Hand-over note: visit to a machine-tool builder

The customer sells lathes with a drawer rack of blanks beside them, mostly to small machine shops. It wants a six-axis handling robot on its own pedestal to load these lathes, because its buyers can't staff a second shift. It will take 3,000 a year on a fixed-price frame contract. We should aim for a works cost of €16,000, with pedestal and hand but without the control cabinet.

**Handling**
- 12 kg at the flange, hand included. Load moments are 26 N m on each of the first two wrist axes and 11 N m on the last.
- Reach of 1,441 mm from the base's vertical axis to the wrist centre; the cells are already drawn for it.
- Drawers lie 400 to 1,200 mm above the floor, 1,000 mm from the vertical axis.
- Base swing of at least 300°, and at least 200°/s on the first three axes.
- Repeatability of ±0.02 mm, for close-fitting collets.
- The hand we supply takes round blanks of 28 x 56 mm. It must remove the finished part and load the next blank in one visit.

**Fitting in**
- The customer's other hands locate in a 50 mm bore, with eight M4 screws on a 64 mm circle and a 4 mm dowel midway between two of them. Their air and signal lines must not hang outside the wrist.
- It may take 450 x 450 mm of the concrete floor; what is higher up may overhang. The whole may weigh 250 kg.
- The cabinet supplies 200 V three-phase, 1 kW on average.
- Coolant mist and chips, two shifts. ISO 10218-1 applies, and a presence sensor must watch the floor beside the pedestal.

**Our side:** we have lathes, machining centres, grinding, gear hobbing and broaching, induction and case hardening, sheet-metal work, welding, painting and an assembly hall. Suppliers cover sand, die and investment casting, forging, extrusion, plastic and rubber moulding, printing and die cutting.

**Design reasoning**

**Six-axis lathe-loading robot: design decisions**

**1. What the cell asks of the joints**

The payload weighs 118 N. The 26 N m allowed at the wrist put its centre up to 220 mm beyond the wrist centre. With the arm stretched, that is 640 + 727 + 220 = 1,587 mm from the shoulder axis J2, so the payload alone gives 187 N m. With the arm's own weight I estimate 563 N m at J2 and 206 N m at the elbow, J3. J1 lifts nothing but must accelerate about 75 kg m² (estimated).

**2. A pedestal anchored against tipping**

A free-standing foot fails. Its rear edge is 70 mm from the vertical axis, so 217.5 kg resists with 149 N m, while the payload tips with 118 N x 1.59 m = 188 N m. I therefore bond six M16 anchors into the concrete through a 350 x 400 mm floor plate. Their pull in an emergency stop, and what the customer's concrete bears, must still be worked out.

The pedestal is 380 mm high and puts J2 at 830 mm, near the middle of the drawers. It is welded from laser-cut plate, which needs no pattern. A bar at the rear carries the presence sensor near the floor.

**3. One arm beside the shoulder**

The reach is 75 + 640 + √(195² + 700²) = 1,441.7 mm. A forked arm would need a second 640 mm beam outside the J2 motor, which stands 184 mm out from its seat. I use a single beam on one side and let the reducers' main bearings take the overhang.

**4. Cycloidal reducers at J1 to J3**

A toothed belt at J2 would pull 563 N m / 80 mm = 7 kN on a pulley of that radius. Bought cycloidal reducers avoid this and include the joint bearings.

| Joint | Needs | Motor x ratio x efficiency | Reducer, rated / peak |
|---|---|---|---|
| J1 | acceleration | 6 x 103.4 x 0.8 = 496 N m | 490 / 1,225 N m |
| J2 | 563 N m | 8 x 120 x 0.8 = 768 N m | 600 / 1,500 N m |
| J3 | 206 N m | 3.5 x 106.7 x 0.8 = 299 N m | 245 / 612 N m |

J1's peak brings the stretched arm to 200°/s in about 0.2 s. Nine M10 screws hold J2's carrier by friction: 9 x 47 kN x 0.12 x 45 mm = 2.3 kN m, above its peak.

**5. A straight way for tool lines**

The 50 mm tool bore sets a 50 mm clear way through J4 and J6. With the J5 and J6 motors at the elbow, two drive tubes of 3 mm wall and 1 mm gap would surround it. The J4 hub would then grow from 70 to 86 mm. I put both motors in the forearm instead and offset the forearm to one side, so that the lines run straight past it.

**6. Wrist gears made in-house**

Three more bought precision reducers would work against the cost aim, and we can't generate or grind bevel sets. So J4 to J6 use spur pairs and cylindrical hypoid pinions. The ring gears' gaps are milled to what each pinion sweeps, and each set is lapped and kept as a pair.

| Joint | Needs | Motor x ratio x efficiency |
|---|---|---|
| J4 | 26 N m | 1.27 x 70.6 x 0.62 = 55.6 N m |
| J5 | 26 + 5.5 N m from J6 | 0.95 x 63.8 x 0.60 = 36 N m |
| J6 | 11 N m | 0.95 x 41.6 x 0.56 = 22 N m |

The controller limits the peaks to 80, 65 and 33 N m to protect the teeth. Crossed roller bearings carry all three outputs. The price is backlash, which the check reports.

**7. Iron below the shoulder, aluminium beyond**

Base and turret are grey iron, since their weight doesn't load J2. Lower arm, elbow, forearm and wrist castings are A356, which keeps J2 within its reducer and helps to hold the whole under 250 kg. At 3,000 a year, sand patterns suit these cored shapes. Only the forearm cover, an open shell with 3.5 mm walls, is die-cast.

**8. Stops meant to bend before a casting breaks**

J1 and J2 use the same kind of 20 mm pin and 20 mm post, with roots 60 mm apart. Both yield at about 750 MPa x 20³ / 6 / 30 mm = 33 kN. They are pressed in, with an M6 end thread for a puller. J3's pins have thinner tips of 14 mm, because they stand in aluminium on both sides. That the castings outlast the pins isn't shown yet: their sockets and bosses must be calculated at these forces, the lower arm's first.

**9. Cables that twist and loop**

The harness rises through a 44 mm tube in J1 and twists over 0.55 m. From the turret, the J3 to J6 cables run in one bundle with open loops at J2 and J3. No cable in these loops exceeds 9 mm; J3 has two cables for that reason. I estimate bends no tighter than R75. The J5 and J6 pair twists over 0.68 m between the elbow cover and the forearm. Air and valve signals go up the arm in an 18 mm conduit to a valve block behind the elbow, and four air lines continue through the wrist.

Wound round the pedestal, the cables to the cabinet would lie underfoot on every side. They drop over the front of the floor plate instead, and run straight on.

**10. Two grippers, one visit**

With one gripper the robot would have to leave the lathe to fetch the blank. Two parallel grippers stand back to back on a bracket, so a half turn of J6 swaps part and blank.

**Making**

- Pedestal plates and flat brackets: S235, laser-cut. The top plate is faced after welding.
- Base and turret: grey iron, sand-cast and milled.
- Lower arm, elbow housing, forearm, wrist gearbox and wrist housing: A356, sand-cast on cores and milled.
- Forearm cover: A380, die-cast.
- Elbow covers: ABS, both halves from one mould; the left half is drilled for the cables.
- Motor pinions and centre gear: 16MnCr5, turned, hobbed and case-hardened.
- Wrist gears: 42CrMo4, teeth hardened and seats ground; the hypoid and face-gear sets are then lapped.
- Seal rings and drum cover: 6061, turned and anodised.
- Gear cases, motor plates, hand bracket and fingers: 6061, milled.
- Gaskets: die-cut foam.
- Bought: servo motors with brakes and absolute encoders, reducers, bearings, seals, couplings, grippers, valves, connectors and sensor.

**Assembly and service**

1. Weld, face and paint the pedestal; anchor it and dowel the base on.
2. Fit the cable tube, J1 reducer, centre gear and turret.
3. Bolt the J2 and J3 reducers to the lower arm at the bench. Mount the arm, then the J2 and J1 motors.
4. Build J4 into the elbow housing and mount it with the J3 motor.
5. Bolt the wrist to the empty forearm, lower in the motor pack and clamp the couplings. Bolt the forearm to J4 from behind, then close the drum.
6. Draw in the cables, and fit covers, panel and hand.
7. Fill grease at J1 to J3 and oil at J4 and the wrist. Set zero with gauge pins at J1 to J3 and marks at J4 to J6.

The encoder batteries sit in a drawer that opens from outside.

**Check against the brief**

- Payload of 12 kg: to be tested. J2's reducer has only 7 % over an estimated load, so weigh the first arm.
- Wrist moments: to be tested; the efficiencies assume a tooth friction of 0.1.
- Reach: met, 1,441.7 mm.
- Drawers: met. With the wrist 170 mm above the top drawer, it is √(925² + 540²) = 1,071 mm from J2, which reaches 1,367 mm.
- Swing: met, 340°.
- Speed: to be tested. The drives are laid out for 260, 240 and 260°/s; J2's motor then turns at 4,800 rpm. Its 2,200 W at 8 N m mean about 2,600 rpm rated, and 200°/s already takes 4,000. Its maker must say whether it still gives 563 / (120 x 0.8) = 5.9 N m there; if not, J2 needs a stronger motor.
- Repeatability of ±0.02 mm: missed where the wrist's load reverses. An estimated 3 arc minutes at J5 make 0.15 mm at the fingertips, up to 177 mm away. Lapping is also new to our shop. J4 to J6 need bought reducers without backlash as their last stage; whether hollow ones fit the wrist, and whether J2 can bear their weight, must be worked out. The whole arm must then be tested, as 0.02 mm at full reach is only 3 arc seconds at J1.
- One visit with the 28 x 56 mm blank: met for parts that stay over 24 mm where they are gripped, as each jaw opens 4 mm and closes 2 mm from its 28 mm seat. Thinner parts need other fingers; we must ask the customer for the finished diameters.
- Tool interface: met, with a 50 mm bore, eight M4 on 64 mm and a 4 mm dowel at 67.5°, between the screws at 45° and 90°.
- Tool lines: missed. They pass through J4 and J6, but lie open beside the forearm between them and bow out as J5 bends. Only air lines are fitted; a hand with signals needs a cable added. At 180° of J5 the hand would fold back onto them, so the controller stops J5 at 110°; the drawers need 69°. The blank's far corner, 203 mm from J5, then still passes 203 mm x sin 13.8° = 48 mm from J4's axis, while taut lines lie within 25 mm of it. A longer hand needs a lower limit. What keeps the lines taut must still be worked out: a spring take-up in the elbow cover that draws in the slack of air lines and signal cable alike. Their wear at the wrist's mouth must then be tested over J5's travel.
- Floor area: met, 350 x 400 mm. Plug and sensor overhang the rear. The cables to the cabinet lie open on the floor in front of it. Anyone who steps up to the pedestal there can trip over them, so they need a ramped cover that is screwed down; its length and its fixing must still be worked out.
- Mass: met by estimate, 217.5 kg of 250 kg; the parts still to be added may take the other 32.5 kg.
- Supply: 200 V met; 1 kW average to be tested.
- Presence sensor: fitted, but it faces the rear. Whether its field takes in the floor on both sides isn't shown; it must be laid out, and a second sensor added if it doesn't.
- Coolant, two-shift life and ISO 10218-1: to be tested. The cable loops show beside the arm and pass an estimated 12 mm from the elbow cover.
- Cost: not costed; all pieces and hours must be priced against the €16,000 before release. Sand patterns, the shared mould and stops, and our own wrist gears serve it. Buying the wrist's reducers gives up the last of these savings.

The model that follows doesn't have the wrist's bought reducers, the tool lines' take-up and signal cable, or the cover over the floor cables yet, and all three hold up its release.

design.py (build123d, millimetres) builds the pieces and their assembly, and ends with product, the parts list, where each made piece names the folder of its shop programs. Its other words: bodies: what moves as one, the first standing still; joins: how the copies of a body hold; joints: a tree, each at 0 in the pose drawn; couples: gears, screws, belts and cables; cables: drawn only; order: each copy with the way it comes from, and how far; show: about six seconds of the product at work; stands: false if it is held, hung or bolted down; mounted: what a wall, door or bench holds; carries: the load of its use; yearly: how many are made in a year; spec: the ratings, loads, sizes and flows of such a product; drives: what moves each axis; tools: tool points with their payload. Part 1 of 5:

FILE: design.py
import math
from collections import namedtuple
from functools import cache

from build123d import *


# ---------------------------------------------------------------- kinds of size

X, Y, Z = Vector(1, 0, 0), Vector(0, 1, 0), Vector(0, 0, 1)
FIT = True  # a step of a bore that is finished to IT7 and has a lead-in

# Machined features. way points out of the face, and depths count from the points given.
Holes = namedtuple("Holes", "kind d depth way at sink sink_d", defaults=(0, 0))  # kind: clear, tap, tap through, ream, plain
Bore = namedtuple("Bore", "way at steps cored", defaults=(0,))  # steps: (diameter, depth[, FIT])
Flat = namedtuple("Flat", "way at length width stock")
Pocket = namedtuple("Pocket", "way at length width radius stock")
Slot = namedtuple("Slot", "way at along width length depth")
# outside and inside: (diameter, up to z); grooves outside and undercuts inside: (diameter, from, to); cones: two (diameter, z)
Turned = namedtuple("Turned", "start outside inside grooves undercuts cones", defaults=((), (), (), ()))
Spur = namedtuple("Spur", "module teeth start end angle", defaults=(20,))
Hypoid = namedtuple("Hypoid", "teeth starts pitch pinion_r offset flanks inner outer")  # flanks: the pinion's two pressure angles
Motor = namedtuple("Motor", "frame flange pilot circle bolt shaft reach key end_bolt stack brake cap")
Reducer = namedtuple("Reducer", "flange body carrier bore pin_circle pin throw crank_circle journal eccentric post post_circle post_angles gear")


def on(point, way):
    """The plane through a point that looks along way."""
    across = Y if abs(way.X) > 0.9 else X
    return Plane(point, x_dir=across - way * across.dot(way), z_dir=way)


def polar(radius, angle):
    return radius * math.cos(math.radians(angle)), radius * math.sin(math.radians(angle))


def spots(centre, way, places):
    return tuple(tuple(on(centre, way).from_local_coords(place)) for place in places)


def bolt_circle(centre, way, diameter, count, first=0, omit=()):
    return spots(centre, way, [polar(diameter / 2, first + 360 * k / count) for k in range(count) if k not in omit])


def corners(length, width):
    return [(i * length / 2, j * width / 2) for i, j in ((1, 1), (-1, 1), (-1, -1), (1, -1))]


def from_behind(holes):
    return holes._replace(way=-holes.way, at=[tuple(Vector(at) - holes.way * holes.depth) for at in holes.at], sink=0)


def tip(gear):
    return gear.module * (gear.teeth + 2)


def centres(gear, mate):
    return gear.module * (gear.teeth + mate.teeth) / 2


def slope(angle):
    return math.tan(math.radians(angle))


def grown(circles, by):
    return [(u, v, radius + by) for u, v, radius in circles]


# ---------------------------------------------------------------- axes and pose

PEDESTAL_H = 380
SHOULDER_X, SHOULDER_Z = 75, 450
ARM_L, ELBOW_RISE, FOREARM_L, FLANGE_L = 640, 195, 700, 75
POSE = {"J1": -100, "J2": -26, "J3": 44, "J4": 0, "J5": 72, "J6": 0}  # from arm upright, forearm level; J2, J3, J5 count forward and down
TRAVEL = {"J1": (-170, 170), "J2": (-90, 145), "J3": (-190, 80), "J4": (-190, 190), "J5": (-110, 110), "J6": (-450, 450)}

# ---------------------------------------------------------------- standards and shop allowances

PITCH = {3: 0.5, 4: 0.7, 5: 0.8, 6: 1, 8: 1.25, 10: 1.5, 16: 2}  # ISO 261 coarse
CLEAR = {3: 3.4, 4: 4.5, 5: 5.5, 6: 6.6, 8: 9, 10: 11, 16: 18}  # ISO 273
HEAD = {3: (5.5, 2.5), 4: (7, 3), 5: (8.5, 4), 6: (10, 5), 8: (13, 6), 10: (16, 8), 16: (24, 14)}  # ISO 4762 head and key
SINK = {3: 6, 4: 8, 5: 10, 6: 11, 8: 15, 10: 18}
KEYWAY = {3: (1.8, 1.4), 5: (3, 2.3), 6: (3.5, 2.8)}  # DIN 6885 depth in shaft and hub
K5, N7 = 0.01, 0.01  # a bearing's seats: over its bore, under its outside
PLAY, WIDE_PLAY = 0.04, 0.14  # off a spigot's diameter, up to 100 and over
LEAD_IN, EDGE = 0.5, 0.4
STOCK = 3  # on cast faces that are machined
DRAFT = 2
BACKLASH = 0.06
CORD, GLAND_DEPTH, GLAND_W = 1.5, 1.15, 2.1  # O-rings and their grooves: squeezed 23 %, filled 73 %
SEAL_OVERSIZE = 0.2  # of a lip seal's rubber jacket, ISO 6194
SEAL_NOSES = {20: 2, 50: 3.5, 70: 4, 95: 4.5}  # ISO 6194: what the lead-in takes off a shaft of up to this diameter
REGISTER, NIP = 1.5, 0.15  # a seal ring is centred on so much of its crossed roller bearing, and clamps it with this gap to the housing
SHIM, SHIM_PLAY = 0.5, 0.3  # chosen at assembly, to set a mesh's backlash or a bearing pair's preload; play on its seat
PORT_SEAT, PORT_WAY = 16, 6  # lubricant ports: spot face of the M8 sealing bolt, and the drilling behind its thread
DOWEL, DOWEL_HOLE, DOWEL_SLOT = (4, 12), 7, 6  # diameter and length; depth of its hole; length of its slot
# The hard stops of J1 and J2 are a plain pin and a plain post whose roots stand 60 apart. In an overrun both bend, at 33 kN and 35 J a degree, before a casting gives:
# 23 degrees take the stretched arm at full speed and load, its rotor included. They are then drawn by their end threads and renewed
STOP_D, STOP_SOCKET, STOP_BOSS, STOP_GRIP = 20, 45, 50, 0.03  # diameter, depth in the casting, the boss round it, interference
STOP_FREE, STOP_RELIEF = 33, (40, 24)  # the pin's free length; diameter and depth of the room in which the post bends
# Zero of J1 to J3: a gauge pin passes two reamed holes across the joint. Zero of J4 to J6: two marks meet, which tells the motor's turn
GAUGE_PIN, GAUGE_BOSS, MARK = 6, 22, (2, 1.5)


def face_gland(d, nip=0):
    """The first step of a bore, which holds an O-ring round a pilot or a bearing."""
    return d + 2 * GLAND_W, GLAND_DEPTH - nip


def with_nose(piece, end=1):
    """The lead-in of 1 in 2 on the end that is pushed through a lip seal"""
    d, z = piece.outside[-1] if end > 0 else (piece.outside[0][0], piece.start)
    nose = min(off for limit, off in SEAL_NOSES.items() if d <= limit)
    return piece._replace(cones=[((d, z - end * nose), (d - nose, z))[::end]])


def port_way(port, depth):
    return Holes("plain", PORT_WAY, depth, port.way, port.at)


def dowel_holes(centre, way, places, depth=DOWEL_HOLE):
    return Holes("ream", DOWEL[0], depth, way, spots(centre, way, places))


def dowel_slot(way, at, datum, depth=DOWEL_HOLE):
    """For a dowel that only clocks a piece. It points at the dowel or pilot that locates the piece, so that their distance may scatter"""
    return Slot(way, at, (Vector(datum) - Vector(at)).normalized(), DOWEL[0], DOWEL_SLOT, depth)


def hole_and_slot(centre, way, places, depth=DOWEL_HOLE):
    hole, slot = spots(centre, way, places)
    return dowel_holes(centre, way, places[:1], depth), dowel_slot(way, slot, hole, depth)


def stop_socket(way, at, d=STOP_D, depth=STOP_SOCKET):
    return Bore(way, at, [(d, depth, FIT)])


def puller_tap(stop):
    d, end = stop.outside[-1]
    return Holes("tap", 8 if d == STOP_D else 6, 10, Z, [(0, 0, end)])


def zero_mark(way, at):
    return Holes("plain", *MARK, way, [at])


# ---------------------------------------------------------------- bought drives

MOTORS = {
    "J1": Motor(100, 12, 80, 115, 8, 19, 40, (6, 20), 6, 112, 40, 32),
    "J2": Motor(130, 14, 110, 145, 8, 19, 40, (6, 20), 6, 108, 42, 34),
    "J3": Motor(90, 10, 80, 100, 6, 14, 30, (5, 16), 5, 100, 36, 30),
    "J4": Motor(60, 7, 50, 70, 4, 9, 20, (3, 12), 3, 72, 32, 22),
    "Wrist": Motor(54, 6, 40, 60, 4, 9, 20, (3, 12), 3, 68, 28, 18),
}
PILOT_H, SHAFT_COLLAR = 3, 4
REDUCERS = {
    "J1": Reducer(222, 182, 152, 54, 168, 6, 1.5, 112.5, 16, 26, 20, 116, (40, 80), Spur(1.5, 27, 55, 63)),
    "J2": Reducer(183, 159, 120, 34, 136, 5, 1.25, 72, 16, 24, 24, 84, (60,), Spur(1, 54, 55, 63)),
    "J3": Reducer(133, 113, 86, 26, 97, 3.5, 0.9, 52.8, 11, 16, 16, 60, (60,), Spur(0.8, 48, 55, 63)),
}
RING_PINS = 40
CRANK_ANGLES = (0, 120, 240)
# Along a reducer, from the carrier's face
CARRIER_SEAT, CASE_START, CASE_FACE, J1_CASE_FACE, CASE_END = 5, 6, 41, 52, 64
DISC_ROOM, DISC_Z, DISC_T, CARRIER_END = (18, 40.5), (19, 29.5), 10, 54
MAIN_BEARING_Z, MAIN_BEARING_W = (7, 41), 11
CASE_BOLTS = {"J1": (6, 202, 24), "J2": (6, 171, 16), "J3": (5, 123, 16)}  # size, circle, count
CARRIER_BOLTS = {"J2": (10, 90), "J3": (8, 65)}  # size, circle; by friction they hold 2300 and 1270 N m
PRESSURE_RING = Turned(0, [(79, 4)], [(46, 4)])  # spreads the J3 carrier bolts' 29 kN each over the aluminium
CARRIER_ANGLES = [crank + turn for crank in CRANK_ANGLES for turn in (33, 60, 87)]
J1_SUN = Spur(1.5, 48, 55, 63)
J1_INPUT = Turned(42, [(62 - PLAY, J1_SUN.start), (tip(J1_SUN), J1_SUN.end), (66, 65), (86, 76), (62 - PLAY, 79)], [(54, 79)])
BEARINGS = {"6802": (15, 24, 5), "6812": (60, 78, 10), "30202": (15, 35, 11.75), "30203": (17, 40, 13.25), "32004": (20, 42, 15),
            "J4": (70, 100, 13), "J5": (60, 90, 13), "J6": (70, 86, 8)}
TAPER_RINGS, CUP_ANGLE = {"30202": (11, 10), "30203": (12, 11), "32004": (15, 12)}, 13  # ISO 355: widths of cone and cup
CUP_SHIMS = {"30202": (25, 35), "30203": (28, 40)}  # DIN 988
NEEDLE_BEARING = (35, 42, 20)
SEALS = {"J1": (50, 72, 8), "J4": (80, 100, 10), "J5": (65, 77, 5), "J6": (75, 85, 6), "Liner": (56, 66, 5), "Wheel": (12, 18, 4), "Pinion": (12, 22, 7)}

# ---------------------------------------------------------------- pedestal, in the base's frame

TOP_PLATE = (-195, 235, 190, 18, 30)  # rear, front, half width, thickness, corner
ISLAND_D, FACING = 200, 2  # the top plate is faced after welding, but for an island under the hollow base by which it is held
FLOOR_PLATE = (-70, 280, 200, 15, 15)
WALL_T, WALL_Y, WALL_REAR, WALL_FRONT, WALL_HEEL, WALL_DROP = 10, 110, -160, 200, 20, 160
WALL_H = PEDESTAL_H - TOP_PLATE[3] - FLOOR_PLATE[3]
CROSS_WALL_X = (40, 175)
GUSSET, GUSSET_X = (72, 230, 12), (45, 170)
ANCHORS = Holes("clear", 16, FLOOR_PLATE[3], Z, [(x, y, FLOOR_PLATE[3]) for x in (-35, 112, 245) for y in (-170, 170)])
FLOOR_HOLDING = Holes("plain", 6, FLOOR_PLATE[3], Z, [(x, y, FLOOR_PLATE[3]) for x in (75, 150) for y in (-85, 85)])  # hold it on the mill; inside the column
WALL_HOLDING = Holes("plain", 6, WALL_T, Z, [(x, y, WALL_T) for x in GUSSET_X for y in (60, 210)])  # hold it on the mill; behind the gussets
ANCHOR_H, ANCHOR_WASHER = 38, (17, 30, 3)  # an anchor rod is drawn above the floor only
FOOT, FOOT_T, FOOT_BOLTS = 340, 22, 290
TOP_PLATE_TAPS = Holes("tap through", 16, TOP_PLATE[3], Z, spots((0, 0, TOP_PLATE[3]), Z, corners(FOOT_BOLTS, FOOT_BOLTS)))
FOOT_DOWEL, FOOT_DOWEL_PLACES, FOOT_DOWEL_RISE = (10, 24), [(0, -155), (0, 155)], 10
TOP_PLATE_DOWELS = Holes("ream", FOOT_DOWEL[0], FOOT_DOWEL[1] - FOOT_DOWEL_RISE, Z, spots((0, 0, TOP_PLATE[3]), Z, FOOT_DOWEL_PLACES))
ISLAND_HOLES = Holes("plain", 6, TOP_PLATE[3] + FACING, Z, bolt_circle((0, 0, TOP_PLATE[3] + FACING), Z, 170, 6))
SENSOR_BAR, SENSOR_BAR_Z = (2 * WALL_Y, 70), -140
SENSOR_BAR_TAPS = Holes("tap through", 6, WALL_T, Z, [(x, 0, WALL_T) for x in (-25, 25)])
PEDESTAL_EARTH_TAP = Holes("tap through", 5, WALL_T, Z, [(-88, 15, WALL_T)])
SENSOR_POST, SENSOR_DROP = (86, 225, 6), 170  # width, length, thickness
SENSOR = (72, 46, 80)  # width, height, depth
SENSOR_POST_HOLES = Holes("clear", 6, SENSOR_POST[2], Z, [(x, y, SENSOR_POST[2]) for x, y, _ in SENSOR_BAR_TAPS.at])
SENSOR_TAPS = Holes("tap through", 5, SENSOR_POST[2], Z, [(x, 36 - SENSOR_DROP, SENSOR_POST[2]) for x in (-25, 25)])

# ---------------------------------------------------------------- base

BASE_TOP, BASE_R, BASE_WALL, BASE_ROOF = 237, 146, 9, 26
J1_Z = BASE_TOP - CARRIER_SEAT
PANEL_X, PANEL_Z, PANEL, PANEL_R = -185, 108, (216, 152, 5), 6
BOX_HALF, BOX_TOP, WINDOW = 117, 190, (176, 118, 8)
GASKET_T, PANEL_SPACER = 3, (5.3, 8, 2)  # the spacers let the foam be squeezed by a third
BOX_X = PANEL_X + PANEL_SPACER[2]
STOP_R, STOP_ANGLE, STOP_POST_Z, J1_STOP_BOSS = 145, -59, 224, 60
J1_GAUGE_AT = polar(124, 45)
PANEL_PLACES = [(u, v) for u in (-99, 99) for v in (-67, 0, 67)]
CABLE_TUBE = with_nose(Turned(0, [(60.09, 5), (50, 116)], [(44, 116)]))
TUBE_BUSH = Turned(-12, [(44 - PLAY, 0), (52, 2)], [(40, 2)])  # keeps the harness off the tube's edge
# Diameter and place of each cable in the arm's bundle, and in the trunk that rises through J1
BUNDLE = {"J3": (9, 7.7, -2.2), "J3 encoder": (7, -4.5, 6), "J4": (9, 3.8, 6.2), "J5": (9, -7.7, -2.2), "J6": (9, 0, -7.5)}
BUNDLE_D, BUNDLE_Y, BOND_LANE = 25, -7.5, (-10, 4.2)
TRUNK = {"J1": (12, -6.5, 11), "J2": (14, 7, 10), **{name: (d, x, y + BUNDLE_Y) for name, (d, x, y) in BUNDLE.items()}}
LANES = {**TRUNK, "air": (6, -14.5, -4), "valves": (4, -15, 3)}
STOP_PIN, STOP_POST = (Turned(-STOP_SOCKET, [(STOP_D + STOP_GRIP, free)]) for free in (STOP_FREE, STOP_FREE + STOP_RELIEF[1]))
STOP_PAD, STOP_PAD_Z = (19.4, 25, 29), 3  # bore, outside, length; stretched over a pin, so far from its root
FOOT_HOLES = Holes("clear", 16, FOOT_T, Z, spots((0, 0, FOOT_T), Z, corners(FOOT_BOLTS, FOOT_BOLTS)), 2, 30)
J1_POSTS = [polar(REDUCERS["J1"].post_circle / 2, crank + turn) for crank in CRANK_ANGLES for turn in REDUCERS["J1"].post_angles]
J1_CARRIER_HOLES = Holes("clear", 10, CARRIER_END, Z, spots((0, 0, CARRIER_END), Z, J1_POSTS), 10, 17)
STOP_POST_SEAT = stop_socket(Z, (*polar(STOP_R, STOP_ANGLE), STOP_POST_Z))
J1_GREASE_WAY = polar(68, 22)  # down through the reducer's carrier into the base's roof
J1_OUTLET = Holes("tap", 8, 12, X, [(BASE_R - 14, J1_GREASE_WAY[1], J1_Z - 16)])
OUTLET_SEAT = Pocket(Z, Vector(J1_OUTLET.at[0]) + (11, 0, -9), 22, 36, 9, 24)  # its back wall carries the sealing ring all round
OUTLET_BOSS_AT, OUTLET_BOSS = (117, J1_GREASE_WAY[1], J1_Z - 2), (40, 24)  # carries the outlet's seat clear of the shoulder; diameter and height
BOX_TAPS = Holes("tap through", 5, 15, -X, spots((BOX_X, 0, PANEL_Z), -X, PANEL_PLACES))
# For the fork-lift bracket. They end blind in two ribs inside the wall, so that the terminal room stays shut
TRANSPORT_SPAN, TRANSPORT_RIB_X, TRANSPORT_RIB_W = (60, 96), 114, 24
TRANSPORT_TAPS = Holes("tap", 8, 20, X, spots((BASE_R, 0, PANEL_Z), X, corners(*TRANSPORT_SPAN)))
CLAMPING_HOLES = Holes("plain", 6, FOOT_T + STOCK, Z, spots((0, 0, FOOT_T), Z, corners(220, 310)))  # in the foot, outside the wall; they hold the casting on the mill
BASE_CUTS = {
    "foot": [Flat(-Z, (-12, 0, 0), FOOT + 30, FOOT + 4, STOCK), Holes("ream", FOOT_DOWEL[0], FOOT_DOWEL_RISE + 2, -Z, spots((0, 0, 0), -Z, FOOT_DOWEL_PLACES))],
    "top": [Flat(Z, (0, 0, BASE_TOP), 260, 250, STOCK), Holes("ream", GAUGE_PIN, 10, Z, [(*J1_GAUGE_AT, BASE_TOP)]),
            Bore(Z, (0, 0, BASE_TOP), [(REDUCERS["J1"].carrier, CARRIER_SEAT, FIT), (60, CARRIER_SEAT + 5, FIT), (46, CARRIER_SEAT + BASE_ROOF + 2)]),
            Bore(Z, (*STOP_POST_SEAT.at[:2], BASE_TOP), [(J1_STOP_BOSS + 4, BASE_TOP - STOP_POST_Z)]), STOP_POST_SEAT,
            Holes("tap", 10, 18.5, Z, spots((0, 0, J1_Z), Z, J1_POSTS)), Holes("plain", PORT_WAY + 2, 20.5, Z, [(*J1_GREASE_WAY, J1_Z)]), OUTLET_SEAT],
    "front": [J1_OUTLET, port_way(J1_OUTLET, 69), TRANSPORT_TAPS],
}
# On the panel, seen from outside
SOCKET_AT, SOCKET_CUTOUT, SOCKET_FLANGE, HOOD = (-42, 8), (66, 36), (96, 56, 5), (80, 46, 85)
AIR_AT, EARTH_AT = (60, 34), (80, -12)
BATTERY_AT, BATTERY_BOX, BATTERY_FLANGE = (24, -41), (34, 34, 62), (54, 38, 3)  # its drawer opens from outside
BOARD_AT, BOARD, STANDOFF_H = (-42, -39), (80, 34, 1.6), 8
BOARD_PLACES = corners(BOARD[0] - 9, BOARD[1] - 9)
SOCKET_PLACES, BATTERY_PLACES = corners(88, 40), [(-23, 0), (23, 0)]
PANEL_HOLES = Holes("clear", 5, PANEL[2], Z, spots((0, 0, PANEL[2]), Z, PANEL_PLACES))
PANEL_TAPS = [Holes("tap through", d, PANEL[2], Z, spots((*at, PANEL[2]), Z, places)) for d, at, places in (
    (4, SOCKET_AT, SOCKET_PLACES), (5, EARTH_AT, [(0, 0)]), (3, BATTERY_AT, BATTERY_PLACES), (3, BOARD_AT, BOARD_PLACES))]
AIR_HOLE = 14

# ---------------------------------------------------------------- turret, J1 and J2 gearing

ARM_Y = -120  # the lower arm's two joint faces
CARRIER_Y = ARM_Y + CASE_FACE
CHEEK_Y = CARRIER_Y - CARRIER_SEAT  # the faces of turret and elbow toward the arm
TURRET_R, TURRET_Z, TURRET_TOP, TUBE_BOSS_TOP, BARREL_R = 118, J1_Z + J1_CASE_FACE, 332, 341, 96
J2_MOTOR_Y, J3_MOTOR_Y, WEB_Y = -35, -45, -64
CENTRE_TEETH = Spur(1.5, 88, 0, 10)
CENTRE_GEAR = Turned(0, [(tip(CENTRE_TEETH), 10), (65, 12), (60 + K5, 22)], [(62, 3.5), (53, 22)])
CENTRE_GEAR_HOLES = Holes("clear", 4, 10, Z, bolt_circle((0, 0, 10), Z, 77, 6), 4.5)
PINION_TEETH = {"J1": Spur(1.5, 20, 62, 76), "J2": Spur(1, 18, 98, 108), "J3": Spur(0.8, 18, 88, 98), "Wrist": Spur(0.7, 18, 29, 37)}
PINIONS = {  # z counts from the motor's flange; the keyway runs out into an undercut, which takes its chips
    "J1": Turned(10, [(35, 46), (25, 62), (33, 76)], [(19, 40), (6.6, 68), (11, 76)], undercuts=[(26, 35, 40)]),
    "J2": Turned(10, [(30, 46), (20, 86), (15, 98), (20, 108)], [(19, 40), (6.6, 108)], undercuts=[(26, 35, 40)]),
    "J3": Turned(6, [(24, 36), (20, 76), (12, 88), (16, 98)], [(14, 30), (5.5, 98)], undercuts=[(20, 25, 30)]),
    "Wrist": Turned(4.5, [(16, 20), (14, 22), (10.5, 29), (14, 37)], [(9, 20), (3.4, 37)], undercuts=[(12.5, 16.5, 19)]),
}
PINION_OF = {"J1": "J1", "J2": "J2", "J3": "J3", "J4": "Wrist", "Wrist": "Wrist"}
J1_MOTOR_ANGLE, J1_MOTOR_Z = 121, 382
J1_MOTOR_AT = (*polar(centres(CENTRE_TEETH, PINION_TEETH["J1"]), J1_MOTOR_ANGLE), J1_MOTOR_Z)
J2_MOTOR_AT, J2_CHEEK = (SHOULDER_X, J2_MOTOR_Y, SHOULDER_Z), (SHOULDER_X, CHEEK_Y, SHOULDER_Z)
UPRIGHT_ROWS = [(326, -70, 70, -115), (375, -66, 112, -110), (425, -52, 140, -100), (480, -6, 135, -89)]  # z, rear, front, outer side
UPRIGHT_Y, UPRIGHT_END_R, CHEEK_R = -70, 16, 128
J2_STOP_R, J2_PAD_ANGLES = 114, (-69, 194)
J2_LUG, J2_LUG_T = [(30, 62), (J2_STOP_R, 30)], STOP_SOCKET + 3  # each pin stands in a lug that widens into the barrel: distance from J2 and radius of its two ends
J1_CASE_HOLES = Holes("clear", 6, TURRET_TOP - TURRET_Z, Z, bolt_circle((0, 0, TURRET_TOP), Z, *CASE_BOLTS["J1"][1:], omit=(6, 7, 8, 9, 10, 11, 14, 15, 16, 20, 21, 22)), 2, 16)
EYE_TAP = Holes("tap", 10, 25, Z, [(SHOULDER_X + 22, -60, SHOULDER_Z + BARREL_R + 2)], 7, 28)
J1_INLET = Holes("tap through", 8, 13, Z, [(*polar(59, 195), TURRET_TOP)], 2, PORT_SEAT)
J2_PORT = Holes("tap", 8, 19, Z, [(SHOULDER_X - 30, WEB_Y + 12, SHOULDER_Z + BARREL_R - 2)], 7, PORT_SEAT)
J2_PAD_SEATS = [stop_socket(-Y, at) for at in spots(J2_CHEEK, -Y, [polar(J2_STOP_R, angle) for angle in J2_PAD_ANGLES])]
J2_GAUGE_R, J2_GAUGE_ANGLE, GAUGE_EAR = 106, 35, 18
J2_GAUGE = Holes("ream", GAUGE_PIN, GAUGE_EAR + 2, -Y, spots(J2_CHEEK, -Y, [polar(J2_GAUGE_R, 90 + J2_GAUGE_ANGLE)]))
HARNESS_TAPS = Holes("tap", 6, 12, Y, [(-3, J2_MOTOR_Y, SHOULDER_Z + z) for z in (-15, 15)])


def motor_taps(name, at, way):
    motor = MOTORS[name]
    return Holes("tap", motor.bolt, 2 * motor.bolt, way, bolt_circle(at, way, motor.circle, 4, 45))


def carrier_holes(name, x, z):
    size, circle = CARRIER_BOLTS[name]
    return Holes("clear", size, WEB_Y - CARRIER_Y, Y, spots((x, WEB_Y, z), Y, [polar(circle / 2, angle) for angle in CARRIER_ANGLES]))


TURRET_STOP_SEAT = stop_socket(-Z, (*polar(STOP_R, STOP_ANGLE + 180), TURRET_Z))
TURRET_CLAMP_TAP = Holes("tap", 5, 11, -Y, [(13, -TURRET_R - 1, 317)], 4, 20)
CONDUIT_ANGLE = 187.5
TURRET_END_TAP = Holes("tap", 5, 11, Z, [(*polar(109, CONDUIT_ANGLE), TURRET_TOP)], 2, 20)
TURRET_CUTS = {
    "underside": [Flat(-Z, (0, 18, TURRET_Z), 2 * TURRET_R + 8, 2 * TURRET_R + 44, STOCK), Holes("ream", GAUGE_PIN, GAUGE_EAR + 2, -Z, [(*J1_GAUGE_AT, TURRET_Z)]),
                  Bore(-Z, (0, 0, TURRET_Z), [(REDUCERS["J1"].body, 13, FIT), (142, 32), (140, 36), (78, 46, FIT), (72, 56, FIT), (54, 61)], (130, 130, 0, 0, 0, 0)),
                  from_behind(J1_CASE_HOLES), TURRET_STOP_SEAT],
    "top": [Bore(Z, (*J1_MOTOR_AT[:2], J1_MOTOR_Z + STOCK), [(140, STOCK)]), Bore(Z, J1_MOTOR_AT, [face_gland(80), (80, 4, FIT), (46, 21), (41.95, 42, FIT), (38, 79)]),
            motor_taps("J1", J1_MOTOR_AT, Z)._replace(kind="tap through"), EYE_TAP, J1_INLET, J2_PORT, port_way(J2_PORT, 52), TURRET_END_TAP, J1_CASE_HOLES._replace(depth=0)],
    "arm side": [Bore(-Y, (SHOULDER_X, CHEEK_Y - 34, SHOULDER_Z), [(2 * CHEEK_R, 30), (2 * CHEEK_R - 1, 34)], (2 * CHEEK_R - 8, 0)), Bore(-Y, J2_CHEEK, [(REDUCERS["J2"].carrier, CARRIER_SEAT, FIT), (40, 24)]),
                 *(Bore(-Y, Vector(seat.at) - Y * 16, [(2 * J2_LUG[1][1] + 2, 16)]) for seat in J2_PAD_SEATS), *J2_PAD_SEATS, J2_GAUGE, TURRET_CLAMP_TAP],
    "motor side": [Bore(Y, (SHOULDER_X, J2_MOTOR_Y + STOCK, SHOULDER_Z), [(2 * BARREL_R - 4, STOCK)], (100,)),
                   Bore(Y, J2_MOTOR_AT, [face_gland(110), (110, 6, FIT), (109, J2_MOTOR_Y - WEB_Y - 4), (108, J2_MOTOR_Y - WEB_Y)], (100, 100, 100, 0)),
                   motor_taps("J2", J2_MOTOR_AT, Y), carrier_holes("J2", SHOULDER_X, SHOULDER_Z), HARNESS_TAPS],
}

# ---------------------------------------------------------------- lower arm: x from J2 to J3, y to the rear, z out from the joint faces

ARM_HUB_R = (98, 80)
ARM_REAR = [(100, 116), (205, 123), (330, 123), (445, 116), (555, 101)]
ARM_FRONT = [(526, -38), (457, -21), (384, -11), (304, -8), (220, -13), (140, -34)]
ARM_HUB_ANGLES = ((-58, 102), (74, -116))  # where the edges leave the hubs
# Layers: z, and how far the front edge, the rear edge and the two hubs stand in
ARM_INNER_LAYERS = [(2, 8, 8, 3, 3), (10, 2.5, 2.5, 1.2, 1.2), (22, 0, 0, 0, 0)]
ARM_OUTER_LAYERS = [(22, 0, 0, 0, 0), (46, 2, 9, 3, 5), (67, 8, 32, 13, 18), (80, 20, 53, 32, 31)]
ARM_ROOM_LAYERS = [(10, 11, 11, 11, 11), (32, 8, 10, 9, 10), (55, 12, 27, 15, 19), (72, 22, 52, 30, 32)]
ARM_WALL = ARM_ROOM_LAYERS[0][0] - ARM_INNER_LAYERS[0][0]
ARM_ROOM_X, ARM_WINDOWS, ARM_WINDOW_D = (40, 610), [(175, 48), (390, 36)], 56
ARM_PARTING, ARM_TOP, ARM_RECESS = ARM_OUTER_LAYERS[0][0], ARM_OUTER_LAYERS[-1][0], (30, 38, 8)
ARM_LUG = (-88, -31, 26, 26)  # x, y, diameter, height over the parting
CLAMP_SEATS, CLAMP_SPAN, CLAMP_Z, CLAMP_REACH = [(170, 88, 10), (495, 82, -6)], 70, 76, 14  # x, y, slant
J3_STOP_R, J3_STOP_ANGLE, J3_PAD_ANGLES = 88, 152, (-21, 35)
J3_GAUGE_R = 80
# J3's pins stand in aluminium on both sides. Their thin tips bend at 23 kN, and take its 190 J in 16 degrees
J3_SHANK, J3_TIP, J3_STOP_PAD = (24, 36), (14, 24), (13.6, 30, 20)
J3_STOP_PIN = Turned(-J3_SHANK[1], [(J3_SHANK[0] + STOP_GRIP, 0), J3_TIP], cones=[((J3_TIP[0] + STOP_PAD_Z, 0), (J3_TIP[0], STOP_PAD_Z))])
ARM_STOP_RELIEF = Bore(-Z, (J2_STOP_R, 0, 0), [STOP_RELIEF])
ARM_POST_SEAT = stop_socket(-Z, (J2_STOP_R, 0, STOP_RELIEF[1]))
ARM_PIN_SEAT = stop_socket(-Z, (ARM_L + polar(J3_STOP_R, J3_STOP_ANGLE)[0], polar(J3_STOP_R, J3_STOP_ANGLE)[1], 0), *J3_SHANK)
ARM_GAUGES = Holes("ream", GAUGE_PIN, 8, -Z, [(*polar(J2_GAUGE_R, J2_GAUGE_ANGLE), 0), (ARM_L - J3_GAUGE_R, 0, 0)])
ARM_HARNESS_TAPS = Holes("tap through", 5, 13, -Z, [(326, 63, -STOCK), (255, 22, -STOCK)], STOCK, 24)  # for the bundle's clamp and the earth bond
BUNDLE_SLANT = 30  # across the arm, so that both loops coil clear of the joints
ARM_CLAMP_TAPS = Holes("tap", 6, 14, Z, [(x + polar(s, slant)[0], y + polar(s, slant)[1], CLAMP_Z + 2) for x, y, slant in CLAMP_SEATS for s in (-CLAMP_SPAN / 2, CLAMP_SPAN / 2)], 2, 20)
ARM_PORTS = [Holes("tap through", 8, 21, Y, [(x, y, 37)], 9, PORT_SEAT) for x, y in ((0, 101), (ARM_L, 84))]  # grease outlets beyond the reducers
ARM_CUTS = {
    "joint faces": [Pocket(-Z, (21, 0, 0), 242, 200, 11, STOCK), Pocket(-Z, (ARM_L - 10, 0, 0), 184, 164, 11, STOCK), ARM_STOP_RELIEF, ARM_POST_SEAT, ARM_PIN_SEAT, ARM_GAUGES, ARM_HARNESS_TAPS,
                    *(Bore(-Z, (x, 0, 0), [(REDUCERS[name].body, 24, FIT)], (REDUCERS[name].body - 14,)) for name, x in (("J2", 0), ("J3", ARM_L))),
                    *(Holes("tap", CASE_BOLTS[name][0], 14, -Z, bolt_circle((x, 0, 0), -Z, *CASE_BOLTS[name][1:])) for name, x in (("J2", 0), ("J3", ARM_L)))],
    "clamp bosses": [ARM_CLAMP_TAPS],
    "grease ports": ARM_PORTS,
}
CONDUIT_D, BRACKET_T = 18, 5
CLAMP_ARM, CLAMP_H, CLAMP_W, CLAMP_FOOT = 9, 16, 13, 5  # a conduit clamp: from its screw to the conduit's side, height of the conduit's axis, width, foot
BRACKET_HOLES = Holes("clear", 6, BRACKET_T, Z, [(s * CLAMP_SPAN / 2, 0, BRACKET_T) for s in (-1, 1)])
BRACKET_TAP = Holes("tap through", 5, BRACKET_T, Z, [(0, CLAMP_REACH, BRACKET_T)])
# The clamp that ends the trunk's twist stands on a flat bracket beside the J2 motor; the bracket's x and y are the turret's x and -z
HARNESS_CLAMP, HARNESS_X, HARNESS_Z, HARNESS_SPAN, HARNESS_LEAN = (68, 44, 16), -30, 526, 54, 24
HARNESS_BRACKET_HOLES = Holes("clear", 6, BRACKET_T, Z, [(x, -z, BRACKET_T) for x, _, z in HARNESS_TAPS.at])
HARNESS_BRACKET_TAPS = Holes("tap through", 5, BRACKET_T, Z, bolt_circle((HARNESS_X, -HARNESS_Z, BRACKET_T), Z, HARNESS_SPAN, 2, 180 + HARNESS_LEAN))
HARNESS_CLAMP_HOLES = Holes("clear", 5, HARNESS_CLAMP[1], Y, [(s * HARNESS_SPAN / 2, HARNESS_CLAMP[1] / 2, 0) for s in (-1, 1)])

# ---------------------------------------------------------------- hypoid sets and spur stages of the wrist axes

# The pinions are cylindrical, and each ring gear's gaps are what its pinion sweeps: involute in their length, with three teeth in mesh
# No machine here grinds flanks. Only the teeth are hardened, 0.5 deep and with no quench bath; the seats are then ground true to the teeth,
# and each set is lapped on these seats to its play, numbered and built in as a pair
HYPOIDS = {"J4": Hypoid(41, 2, 5, 8.5, 30, (29, 29), 106, 128), "J5": Hypoid(45, 2, 4, 7, 26.5, (29, 29), 74, 92), "J6": Hypoid(22, 3, 4, 6, -17.5, (29.5, 26.5), 50, 65)}
FLANK, TOOTH_TOP, THREAD_ROOT = 30, 0.25, 0.3  # the ring gears' pressure angle; heights in pitches
FLANK_PLAY, ROOT_FILLET, NECK_FILLET, RUN_OUT_LAND = 0.01, 0.5, 3, 2
WRIST_TEETH = PINION_TEETH["Wrist"]
PINION_ROOM, PINION_ROOM_D, MOTOR_RING_D = 42, 17, 20  # from the motor's flange


def thread_d(name):
    return 2 * (HYPOIDS[name].pinion_r + TOOTH_TOP * HYPOIDS[name].pitch)


def neck_d(name):
    return 2 * (HYPOIDS[name].pinion_r - THREAD_ROOT * HYPOIDS[name].pitch) - 0.2


def motor_plate_cuts(name, thickness, motors, wheels, seat, fixing, dowels):
    """The bearings' outer rings slide into their seats; two dowels line these up with the gear case's."""
    pilot = [(MOTORS[name].pilot, PILOT_H + 0.2, FIT), (MOTOR_RING_D + 2 * GLAND_W, PILOT_H + GLAND_DEPTH), (PINION_ROOM_D, thickness)]
    pilots = [cut for at in motors for cut in (Bore(Z, (*at, thickness), pilot), motor_taps(name, (*at, thickness), Z)._replace(depth=MOTORS[name].flange + 1.2))]
    d, depth = seat
    return {"motor side": [*pilots, fixing],
            "gear side": [*(Bore(-Z, (*at, 0), [(d, depth, FIT), (d - 4, depth + 0.5)]) for at in wheels), *hole_and_slot((0, 0, 0), -Z, [(u, -v) for u, v in dowels])]}


# ---------------------------------------------------------------- elbow housing and J4: origin on J3, x along the forearm

DRUM_REAR, DRUM_FRONT, DRUM_R, ELBOW_WALL, ELBOW_HUB_R, ELBOW_FAR = 120, 253, 117, 8, 71, 22
ELBOW_ROWS = [(112, 117, -46, 48), (150, 117, -38, 47), (186, 114, -16, 42), (222, 105, 32, 32), (260, 91, 92, 16)]  # x, radius, chin's z, chin's side
NECK_ROWS = [(-4, -69, 68, 80), (45, -62, 68, 81), (90, -50, 70, 83), (135, -39, 76, 88)]  # x, bottom, top, side
J3_MOTOR_AT, J3_CHEEK, J3_MOTOR_ROOM = (0, J3_MOTOR_Y, 0), (0, CHEEK_Y, 0), 102
J4_SLANT, J4_GEAR_X, J4_PAD, J4_CASE_T, J4_PLATE_T = 50, 204.6, 130, 18, 28
J4_SET = Plane((J4_GEAR_X, 0, ELBOW_RISE), x_dir=(0, *polar(1, -J4_SLANT)), z_dir=X)
J4_WAY, J4_PAD_AT = J4_SET.x_dir, tuple(J4_SET.from_local_coords((J4_PAD, HYPOIDS["J4"].offset, HYPOIDS["J4"].pinion_r)))
J4_CASE_PLACES, J4_CASE_DOWELS = [(16, 28), (-64, 23), (-64, -23), (16, -28)], [(-22, 25), (-22, -25)]
J4_CASE_OUTLINE = [(0, 0, 31), *((*at, 7) for at in J4_CASE_PLACES)]
J4_BOLT_CIRCLE, J4_BOLTS = 60, 8
J4_GEAR = Turned(-20, [(86, -12.6), (128, 1.25), (75, 35.4 - SHIM), (70 - PLAY, 39.4)], [(76, -10.6), (50, 39.4)])  # z from the pitch plane
J4_GEAR_RELIEF = 4.5
GEAR_SHIM, J5_SHIM = (70 + SHIM_PLAY, 76), (60 + SHIM_PLAY, 68)
J4_HUB = Turned(244.5, [(70 + K5, DRUM_FRONT), (80, 270)], [(50, 270)])
J4_SLEEVE = with_nose(Turned(106, [(80 - PLAY, J4_GEAR_X + J4_GEAR.start), (76.06, 193.5)], [(70, 193.5)]), -1)  # pressed into the ring gear
# Hub and ring gear clamp the bearing by screws of their own; one long dowel clocks ring gear, hub and forearm
J4_HUB_HOLES = Holes("clear", 4, 25.5, Z, bolt_circle((0, 0, 270), Z, J4_BOLT_CIRCLE, 4, 22.5), 4.5)
J4_GEAR_TAPS = Holes("tap", 4, 10, Z, [(x, y, J4_GEAR.inside[1][1]) for x, y, _ in J4_HUB_HOLES.at])
HUB_DOWEL_AT, HUB_DOWEL_L = polar(J4_BOLT_CIRCLE / 2, 67.5), 40
J4_HUB_DOWEL, J4_GEAR_DOWEL = dowel_holes((0, 0, 270), Z, [HUB_DOWEL_AT], 26.5), dowel_holes((0, 0, J4_GEAR.inside[1][1]), Z, [HUB_DOWEL_AT], 8)
J4_SEAL_RING = Turned(DRUM_FRONT - REGISTER, [(132, 266)], [(100 + PLAY, DRUM_FRONT), (90, 255.5), (100, 266)])
J4_RING_HOLES = Holes("clear", 4, 13 + REGISTER, Z, bolt_circle((0, 0, 266), Z, 116, 8, 22.5), 4.5 + REGISTER)
DRUM_COVER_X = 106
DRUM_COVER = Turned(DRUM_COVER_X, [(232, DRUM_REAR), (200 - WIDE_PLAY, 127)], [(100, 116.5), (84, 121), (186, 127)], [(200 - 2 * GLAND_DEPTH, 122.5, 122.5 + GLAND_W)])
DRUM_COVER_HOLES = Holes("clear", 5, 14, -Z, bolt_circle((0, 0, DRUM_COVER_X), -Z, 217, 8, 22.5), 5.5)
COVER_DROP, FRAME_PLACES = 19, corners(120, 100)
DRUM_COVER_TAPS = Holes("tap", 5, 9, -Z, spots((0, -COVER_DROP, DRUM_COVER_X), -Z, FRAME_PLACES))
J4_MOTOR_FACE = J4_PAD + J4_CASE_T + J4_PLATE_T
J4_WHEEL = Spur(WRIST_TEETH.module, 62, J4_MOTOR_FACE - WRIST_TEETH.end, J4_MOTOR_FACE - WRIST_TEETH.start)
J4_MOTOR_AT = (-centres(J4_WHEEL, WRIST_TEETH), 0)
J4_NOSE = (50, 63)
# Each pinion runs between two taper roller bearings, face to face: the bearing and the back of its cup, from the ring gear's axis
PINION_BEARINGS = {"J4": (("32004", 72), ("30202", J4_WHEEL.end + 1 + BEARINGS["30202"][2])),
                   "J5": (("30203", 59), ("30203", 120 - SHIM)), "J6": (("30202", 59), ("30202", 120 - SHIM))}
NECKS = {"J4": (59, 71), "J5": (40, 50), "J6": (29, 44)}  # where the thread runs out
TAIL_D, TAIL_END = 12 - 0.02, 195


def pinion_shaft(name, start, collar, wheel=(), tail=()):
    (front, near), (rear, far) = PINION_BEARINGS[name]
    (front_d, _, front_w), (rear_d, _, rear_w) = BEARINGS[front], BEARINGS[rear]
    return Turned(start, [(thread_d(name), sum(NECKS[name]) / 2), (front_d + K5, near + front_w), *wheel, (collar, far - rear_w), (rear_d + K5, far - 1), *tail])


HYPOID_PINIONS = {"J4": pinion_shaft("J4", 40, 20, wheel=[(26, J4_WHEEL.start), (tip(J4_WHEEL), J4_WHEEL.end)]),
                  "J5": with_nose(pinion_shaft("J5", 27, 23, tail=[(TAIL_D, TAIL_END)])), "J6": with_nose(pinion_shaft("J6", 15, 20, tail=[(TAIL_D, TAIL_END)]))}
J4_CASE_PINS = dowel_holes((0, 0, J4_CASE_T), Z, J4_CASE_DOWELS)
J4_CASE_CUTS = {"gear room": [Bore(Z, (0, 0, J4_CASE_T), [(tip(J4_WHEEL) + 3, 11), (42, J4_PAD + J4_CASE_T - PINION_BEARINGS["J4"][0][1], FIT), (36, J4_CASE_T + J4_NOSE[1])]),
                              Bore(Z, (*J4_MOTOR_AT, J4_CASE_T), [(PINION_ROOM_D, PINION_ROOM - J4_PLATE_T)]),
                              Holes("clear", 5, J4_CASE_T, Z, spots((0, 0, J4_CASE_T), Z, J4_CASE_PLACES)), J4_CASE_PINS]}
J4_PLATE_HOLES = Holes("clear", 5, J4_PLATE_T, Z, spots((0, 0, J4_PLATE_T), Z, J4_CASE_PLACES))
J4_PLATE_CUTS = motor_plate_cuts("J4", J4_PLATE_T, [J4_MOTOR_AT], [(0, 0)], (35, BEARINGS["30202"][2] + SHIM), J4_PLATE_HOLES, J4_CASE_DOWELS)
ELBOW_PAD, ELBOW_PAD_Y = [(135, 40), (155, 56)], -98
DRUM_FACE = J4_SEAL_RING.start - NIP
ELBOW_DRAIN = Holes("tap through", 8, 18, -Y, [(100, -88, 12)], 6, 20)  # of the dry room
J3_PORT = Holes("tap", 8, 19, -X, [(-ELBOW_HUB_R - 1, WEB_Y + 12, 0)], 7, PORT_SEAT)
J3_PAD_SEATS = [stop_socket(-Y, at, *J3_SHANK) for at in spots(J3_CHEEK, -Y, [polar(J3_STOP_R, angle) for angle in J3_PAD_ANGLES])]
J3_GAUGE = Holes("ream", GAUGE_PIN, GAUGE_EAR + 2, -Y, [(0, CHEEK_Y, -J3_GAUGE_R)])
OIL_PORT = Holes("tap through", 8, 17, Z, [(182, 0, ELBOW_RISE + DRUM_R)], 5, PORT_SEAT)
OIL_DRAIN = Holes("tap through", 8, 20, X, [(DRUM_FACE, 30, ELBOW_RISE - 71)])
HARNESS_SEAT = Pocket(-X, (STOCK - ELBOW_HUB_R, 0, 0), 72, 52, 7, STOCK + 1)  # for the bundle's clamp and the earth bond
ELBOW_HARNESS_TAPS = Holes("tap", 5, 10, -X, spots(HARNESS_SEAT.at, -X, [(10, -13), (-24, 0)]))
ELBOW_CLAMP_TAP = Holes("tap", 5, 10, X, [(DRUM_FACE, -16, 97)])
DRUM_TAPS = [Holes("tap", 6, 14, -Y, [(133, -math.sqrt(DRUM_R**2 - z**2) - 4, ELBOW_RISE + z)], 6, 10) for z in range(-17, 52, 17)]  # for the user's equipment
ELBOW_CUTS = {
    "arm side": [Pocket(-Y, (18, CHEEK_Y, -8), 188, 172, 11, 5), Bore(-Y, J3_CHEEK, [(REDUCERS["J3"].carrier, CARRIER_SEAT, FIT), (32, 24)]),
                 *J3_PAD_SEATS, J3_GAUGE, ELBOW_DRAIN, from_behind(carrier_holes("J3", 0, 0)),
                 Holes("tap", 6, 8, -Y, [(x, ELBOW_PAD_Y, z) for x, z in ELBOW_PAD]), *DRUM_TAPS],
    "motor side": [Pocket(Y, J3_MOTOR_AT, 94, 94, 11, STOCK), Bore(Y, J3_MOTOR_AT, [face_gland(80), (80, J3_MOTOR_Y - WEB_Y, FIT)]),
                   motor_taps("J3", J3_MOTOR_AT, Y), Bore(Y, (0, 0, -J3_GAUGE_R), [(GAUGE_PIN + 2, -CHEEK_Y - GAUGE_EAR)])],
    "front": [Flat(X, (DRUM_FACE, 0, ELBOW_RISE - 10), 200, 220, 7), Bore(X, (DRUM_FACE, 0, ELBOW_RISE), [face_gland(100, NIP), (100, 13 - REGISTER - NIP, FIT), (91, 20)], (82, 82, 82)),
              Holes("tap", 4, 10, X, bolt_circle((DRUM_FACE, 0, ELBOW_RISE), X, 116, 8, 22.5)), ELBOW_CLAMP_TAP, OIL_DRAIN],
    "rear": [Bore(-X, (DRUM_REAR - 7, 0, ELBOW_RISE), [(238, 7), (200, 17, FIT)], (190, 190)), Holes("tap", 5, 13, -X, bolt_circle((DRUM_REAR, 0, ELBOW_RISE), -X, 217, 8, 22.5)),
             J3_PORT, port_way(J3_PORT, 34), HARNESS_SEAT, ELBOW_HARNESS_TAPS],
    "oil port": [OIL_PORT],
    "J4 pad": [Pocket(J4_WAY, spots(J4_PAD_AT, J4_WAY, [(-20, 0)])[0], 116, 86, 11, 8), Bore(J4_WAY, J4_PAD_AT, [face_gland(J4_NOSE[0]), (J4_NOSE[0], J4_NOSE[1] + 2, FIT)]),
               Holes("tap", 5, 12, J4_WAY, spots(J4_PAD_AT, J4_WAY, J4_CASE_PLACES))],
}
# The black cover behind the drum: two like halves on two bent brackets
COVER_L, COVER_H, COVER_HALF, COVER_Z, COVER_WALL, COVER_R = 234, 200, 80, ELBOW_RISE - COVER_DROP, 3, 8
FRAME_T, FRAME_L, FRAME_H, FRAME_FOOT = 3, 218, 176, 34
COVER_PLACES = [(-COVER_L / 2 + 3 + x, y) for x, y in corners(188, 160)]
COVER_DRAFT, SHUT_OFF = 1.5, 3  # the open front leans by the angle at which cavity and core shut on each other
COVER_FRONT = Plane((-0.5, 0, 0), z_dir=X.rotate(Axis.Y, -SHUT_OFF))
# Each half is gated on its rear rim, off the middle, so that the vestige stands in a pocket of the other half, behind a lip
GATE_Y, GATE_POCKET = 14, (2.2, 18, 0.8)  # across the rim from inside, along it, deep
GROMMET_HOLE, GROMMET_WALL, GROMMET_LIP, GROMMET_SQUEEZE = 25, 2.5, 0.7, 0.6
COVER_ENTRIES = Holes("plain", GROMMET_HOLE, COVER_WALL, Y.rotate(Axis.X, COVER_DRAFT),
                      [(x, COVER_H / 2 - z * slope(COVER_DRAFT), z) for x, z in ((-191, 26), (-26, 50))])  # for the harness
VALVE_AT, VALVE_BLOCK, VALVE_PLACES = (-150, 0), (60, 80, 45), [(0, -32), (0, 32)]
FRAME_HOLES = Holes("clear", 5, FRAME_T, Z, [(x, y, FRAME_T) for x, y in FRAME_PLACES if x > 0])
NUT_HOLES = Holes("plain", 5.4, FRAME_T, X, [(COVER_HALF - COVER_WALL, y, -x) for x, y in COVER_PLACES])  # for self-clinching nuts M4
STUD_HOLES = Holes("plain", 4, FRAME_T, X, [(COVER_HALF - COVER_WALL, y, -VALVE_AT[0] - x) for x, y in VALVE_PLACES])  # for self-clinching studs M4
CLAMP_STUD_HOLE = Holes("plain", 5, FRAME_T, X, [(COVER_HALF - COVER_WALL, -61, 71)])  # for the stud of the clamp at which J4's twist ends

# ---------------------------------------------------------------- forearm: x along J4, y up, z toward the cover

ROOT_X, ROOT_T, ROOT_R, BULKHEAD_X, WRIST_X, WAIST = 267, 22, 59, 568, 580, 72

FOREARM_ROWS = [(260, 61, 29, 123), (340, 64, 29, 125), (420, 65, 29, 127), (502, 59, 36, 128), (586, 52, 52, 127)]  # x, half height, floor, crown
FOREARM_WALL, LID_WALL = 4.5, 3.5
LID_SLOPE = ((272, 82), (316, 124))
SEAM_RISE = 8  # the seam climbs with the floor, so that the casting's walls are still over 60 deep at the wrist
SEAM = on((ROOT_X, 0, WAIST), Z.rotate(Axis.Y, -SEAM_RISE))
# The cover, in the seam's axes. It stands on six pads, which let its gasket be squeezed by a third.
LID_ENDS, LID_NOSE, LID_PAD, LID_BOSS, LID_SEAT = (5, 314), ((314, 3), (298, 11.5)), (8, 2), 15, 4
LID_PLACES = [(x, s * y) for x, y in ((14, 54), (167, 59), (279, 45)) for s in (-1, 1)]
LID_HOLES = Holes("clear", 4, LID_SEAT + LID_PAD[1], Z, [(*at, LID_SEAT) for at in LID_PLACES])
LID_TAPS = Holes("tap", 4, 12, SEAM.z_dir, spots(SEAM.origin, SEAM.z_dir, LID_PLACES))
HOLLOW = 50  # the clear way for tool lines through J4 and J6
WRIST_MOTOR_X, PLATE_T, GEAR_CASE_T, GEAR_CASE_Z = 408, 16, 35, 39
GEAR_CASE_X = WRIST_MOTOR_X + PLATE_T
SHAFT_AT = {"J5": (-HYPOIDS["J5"].offset, 91), "J6": (-HYPOIDS["J6"].offset, 94)}  # y, z
WRIST_WHEEL = WRIST_TEETH._replace(teeth=51)  # z counts from the motor's flange
COUPLING_D, COUPLING_L, COUPLING_HUB = 32, 42, 13
COUPLING_X = FOREARM_L - TAIL_END + COUPLING_HUB - COUPLING_L
WHEEL_BEARING_Z = (PLATE_T - BEARINGS["6802"][2], WRIST_WHEEL.end + 2)
SPUR_WHEEL = with_nose(Turned(WHEEL_BEARING_Z[0], [(15 + K5, PLATE_T), (17.5, WRIST_WHEEL.start), (tip(WRIST_WHEEL), WRIST_WHEEL.end), (17.5, WHEEL_BEARING_Z[1]),
                                                   (15 + K5, WHEEL_BEARING_Z[1] + 5), (TAIL_D, COUPLING_X + COUPLING_HUB - WRIST_MOTOR_X)]))
SPUR_ROOM, END_PLAY = WHEEL_BEARING_Z[1] - PLATE_T, 0.1
WRIST_MOTOR_AT = {name: (y, SHAFT_AT[name][1] - math.sqrt(centres(WRIST_WHEEL, WRIST_TEETH) ** 2 - (y - SHAFT_AT[name][0]) ** 2)) for name, y in (("J5", -27.5), ("J6", 27.5))}
WRIST_PLACES, WRIST_DOWELS = [(-30, 62), (30, 62), (-4, 107.5)], [(-43, 68), (43, 70)]
CASE_FOOT_X, CASE_FOOT_Y, CASE_FOOT_DOWELS = GEAR_CASE_X + 25, (-26, 0, 26), (-13, 13)
CABLE_PORT = Holes("plain", GROMMET_HOLE, 25, -Z, [(307, 0, 12)], 18.5, GROMMET_HOLE + 6)
WRIST_CABLES = {"J5": (BUNDLE["J5"][0], 0, 5), "J6": (BUNDLE["J6"][0], 0, -5)}  # in the port's seal
GEAR_CASE_HOLES = Holes("clear", 5, 12, -Z, [(CASE_FOOT_X, y, GEAR_CASE_Z - 12) for y in CASE_FOOT_Y], 6)
WRIST_PINS = dowel_holes((WRIST_X, 0, 0), X, WRIST_DOWELS)
FOREARM_CUTS = {
    "seam": [Flat(SEAM.z_dir, SEAM.from_local_coords((158, 0)), 330, 140, STOCK), LID_TAPS],
    "cover side": [Pocket(Z, (BULKHEAD_X - 8, 0, 56.5), 16, 85, 7, 60), Pocket(Z, (GEAR_CASE_X + 18, 0, GEAR_CASE_Z), 46, 96, 9, STOCK),
                   *hole_and_slot((CASE_FOOT_X, 0, GEAR_CASE_Z), Z, [(0, y) for y in CASE_FOOT_DOWELS], 4.5)],
    "inner side": [GEAR_CASE_HOLES, CABLE_PORT, zero_mark(-Z, (ROOT_X + 4, 0, 1 - ROOT_R))],
    "root": [Flat(-X, (ROOT_X, 0, 8), 130, 140, 6), Bore(-X, (ROOT_X, 0, 0), [(80, 3, FIT), (HOLLOW, ROOT_T + 4)]),
             Holes("tap", 5, 15.5, -X, bolt_circle((ROOT_X + 3, 0, 0), -X, J4_BOLT_CIRCLE, J4_BOLTS)), dowel_holes((ROOT_X + 3, 0, 0), -X, [HUB_DOWEL_AT[::-1]], 8)],
    "wrist end": [Flat(X, (WRIST_X, 0, 85), 110, 72, 4), *(Bore(X, (WRIST_X, *at), [(SEALS["Pinion"][1], 8, FIT), (14, 12)]) for at in SHAFT_AT.values()),
                  Holes("clear", 6, 12, X, [(WRIST_X, *at) for at in WRIST_PLACES]), WRIST_PINS],
}
# Spur gear case and motor plate: x is the forearm's -y, y its z, z points to the motors
CASE_WHEELS, CASE_MOTORS = [(-y, z) for y, z in SHAFT_AT.values()], [(-y, z) for y, z in WRIST_MOTOR_AT.values()]
CASE_OUTLINE = [(41, GEAR_CASE_Z + 5, 5), *((*at, 23) for at in CASE_WHEELS), (-41, GEAR_CASE_Z + 5, 5)]
PLATE_OUTLINE = [(47, 46.5, 7), (47, 87, 7), *CASE_OUTLINE[1:3], (-47, 92, 7), (-47, 46.5, 7)]
CASE_PLACES, CASE_DOWELS = [(-40, 44.5), (40, 44.5), (0, 64), (5, 110)], [(41, 57), (-37, 55)]
CASE_SCREW_HOLES = Holes("clear", 4, GEAR_CASE_T, -Z, [(*at, 0) for at in CASE_PLACES])
CASE_PINS = dowel_holes((0, 0, GEAR_CASE_T), Z, CASE_DOWELS)
CASE_FOOT = (0, GEAR_CASE_Z, GEAR_CASE_X + GEAR_CASE_T - CASE_FOOT_X)
CASE_FOOT_PINS = dowel_holes(CASE_FOOT, -Y, [(x, 0) for x in CASE_FOOT_DOWELS], 8)
GEAR_CASE_CUTS = {
    "gear room": [*(Bore(Z, (*at, GEAR_CASE_T), [(40, SPUR_ROOM), (24, SPUR_ROOM + 5, FIT), (21, SPUR_ROOM + 5.5), (18, SPUR_ROOM + 10, FIT), (14, GEAR_CASE_T)]) for at in CASE_WHEELS),
                  *(Bore(Z, (*at, GEAR_CASE_T), [(PINION_ROOM_D, PINION_ROOM - PLATE_T)]) for at in CASE_MOTORS), CASE_PINS],
    "front": [CASE_SCREW_HOLES],
    "foot": [Holes("tap", 5, 12, -Y, spots(CASE_FOOT, -Y, [(x, 0) for x in CASE_FOOT_Y])), CASE_FOOT_PINS],
}
WRIST_PLATE_CUTS = motor_plate_cuts("Wrist", PLATE_T, CASE_MOTORS, CASE_WHEELS, (24, 5 + END_PLAY), Holes("tap through", 4, PLATE_T, Z, [(*at, PLATE_T) for at in CASE_PLACES]), CASE_DOWELS)

# ---------------------------------------------------------------- wrist gearbox and J5: origin at the wrist centre, axes as the forearm's

WRIST_R, WRIST_HALF, WRIST_REAR, WRIST_IN, WRIST_LID_Z = 57, 52, WRIST_X - FOREARM_L, 61, 109
WRIST_INNER_LAYERS, WRIST_OUTER_LAYERS = [(60, 2.6), (70, 1.1), (82, 0)], [(82, 0), (94, 0.5), (104, 1.3), (112, 3.4), (117, 8)]  # z, inset
WRIST_FOOT = (24, 84, 54)  # length, width and z of the pad that takes the two lower wrist bolts
WRIST_COVER = Turned(105, [(95 - PLAY, WRIST_LID_Z), (111, 116)], [(88, 111), (0, 116)], [(95 - 2 * GLAND_DEPTH, 106, 106 + GLAND_W)])
WRIST_COVER_HOLES = Holes("clear", 3, 7, Z, bolt_circle((0, 0, 116), Z, 102.5, 6), 3.5)
WRIST_INLET = Holes("tap", 8, 12, -Z, [(-78, SHAFT_AT["J6"][0], 66)], 1.6, PORT_SEAT)  # between the bearings of the J6 pinion
J5_SEAL_RING = Turned(54, [(111, WRIST_IN + REGISTER)], [(77, 59.5), (75, WRIST_IN), (90 + PLAY, WRIST_IN + REGISTER)])
WRIST_FACE = WRIST_IN + REGISTER + NIP
J5_RING_HOLES = Holes("clear", 3, 7 + REGISTER, -Z, bolt_circle((0, 0, 54), -Z, 102, 8, 22.5), 3.5)
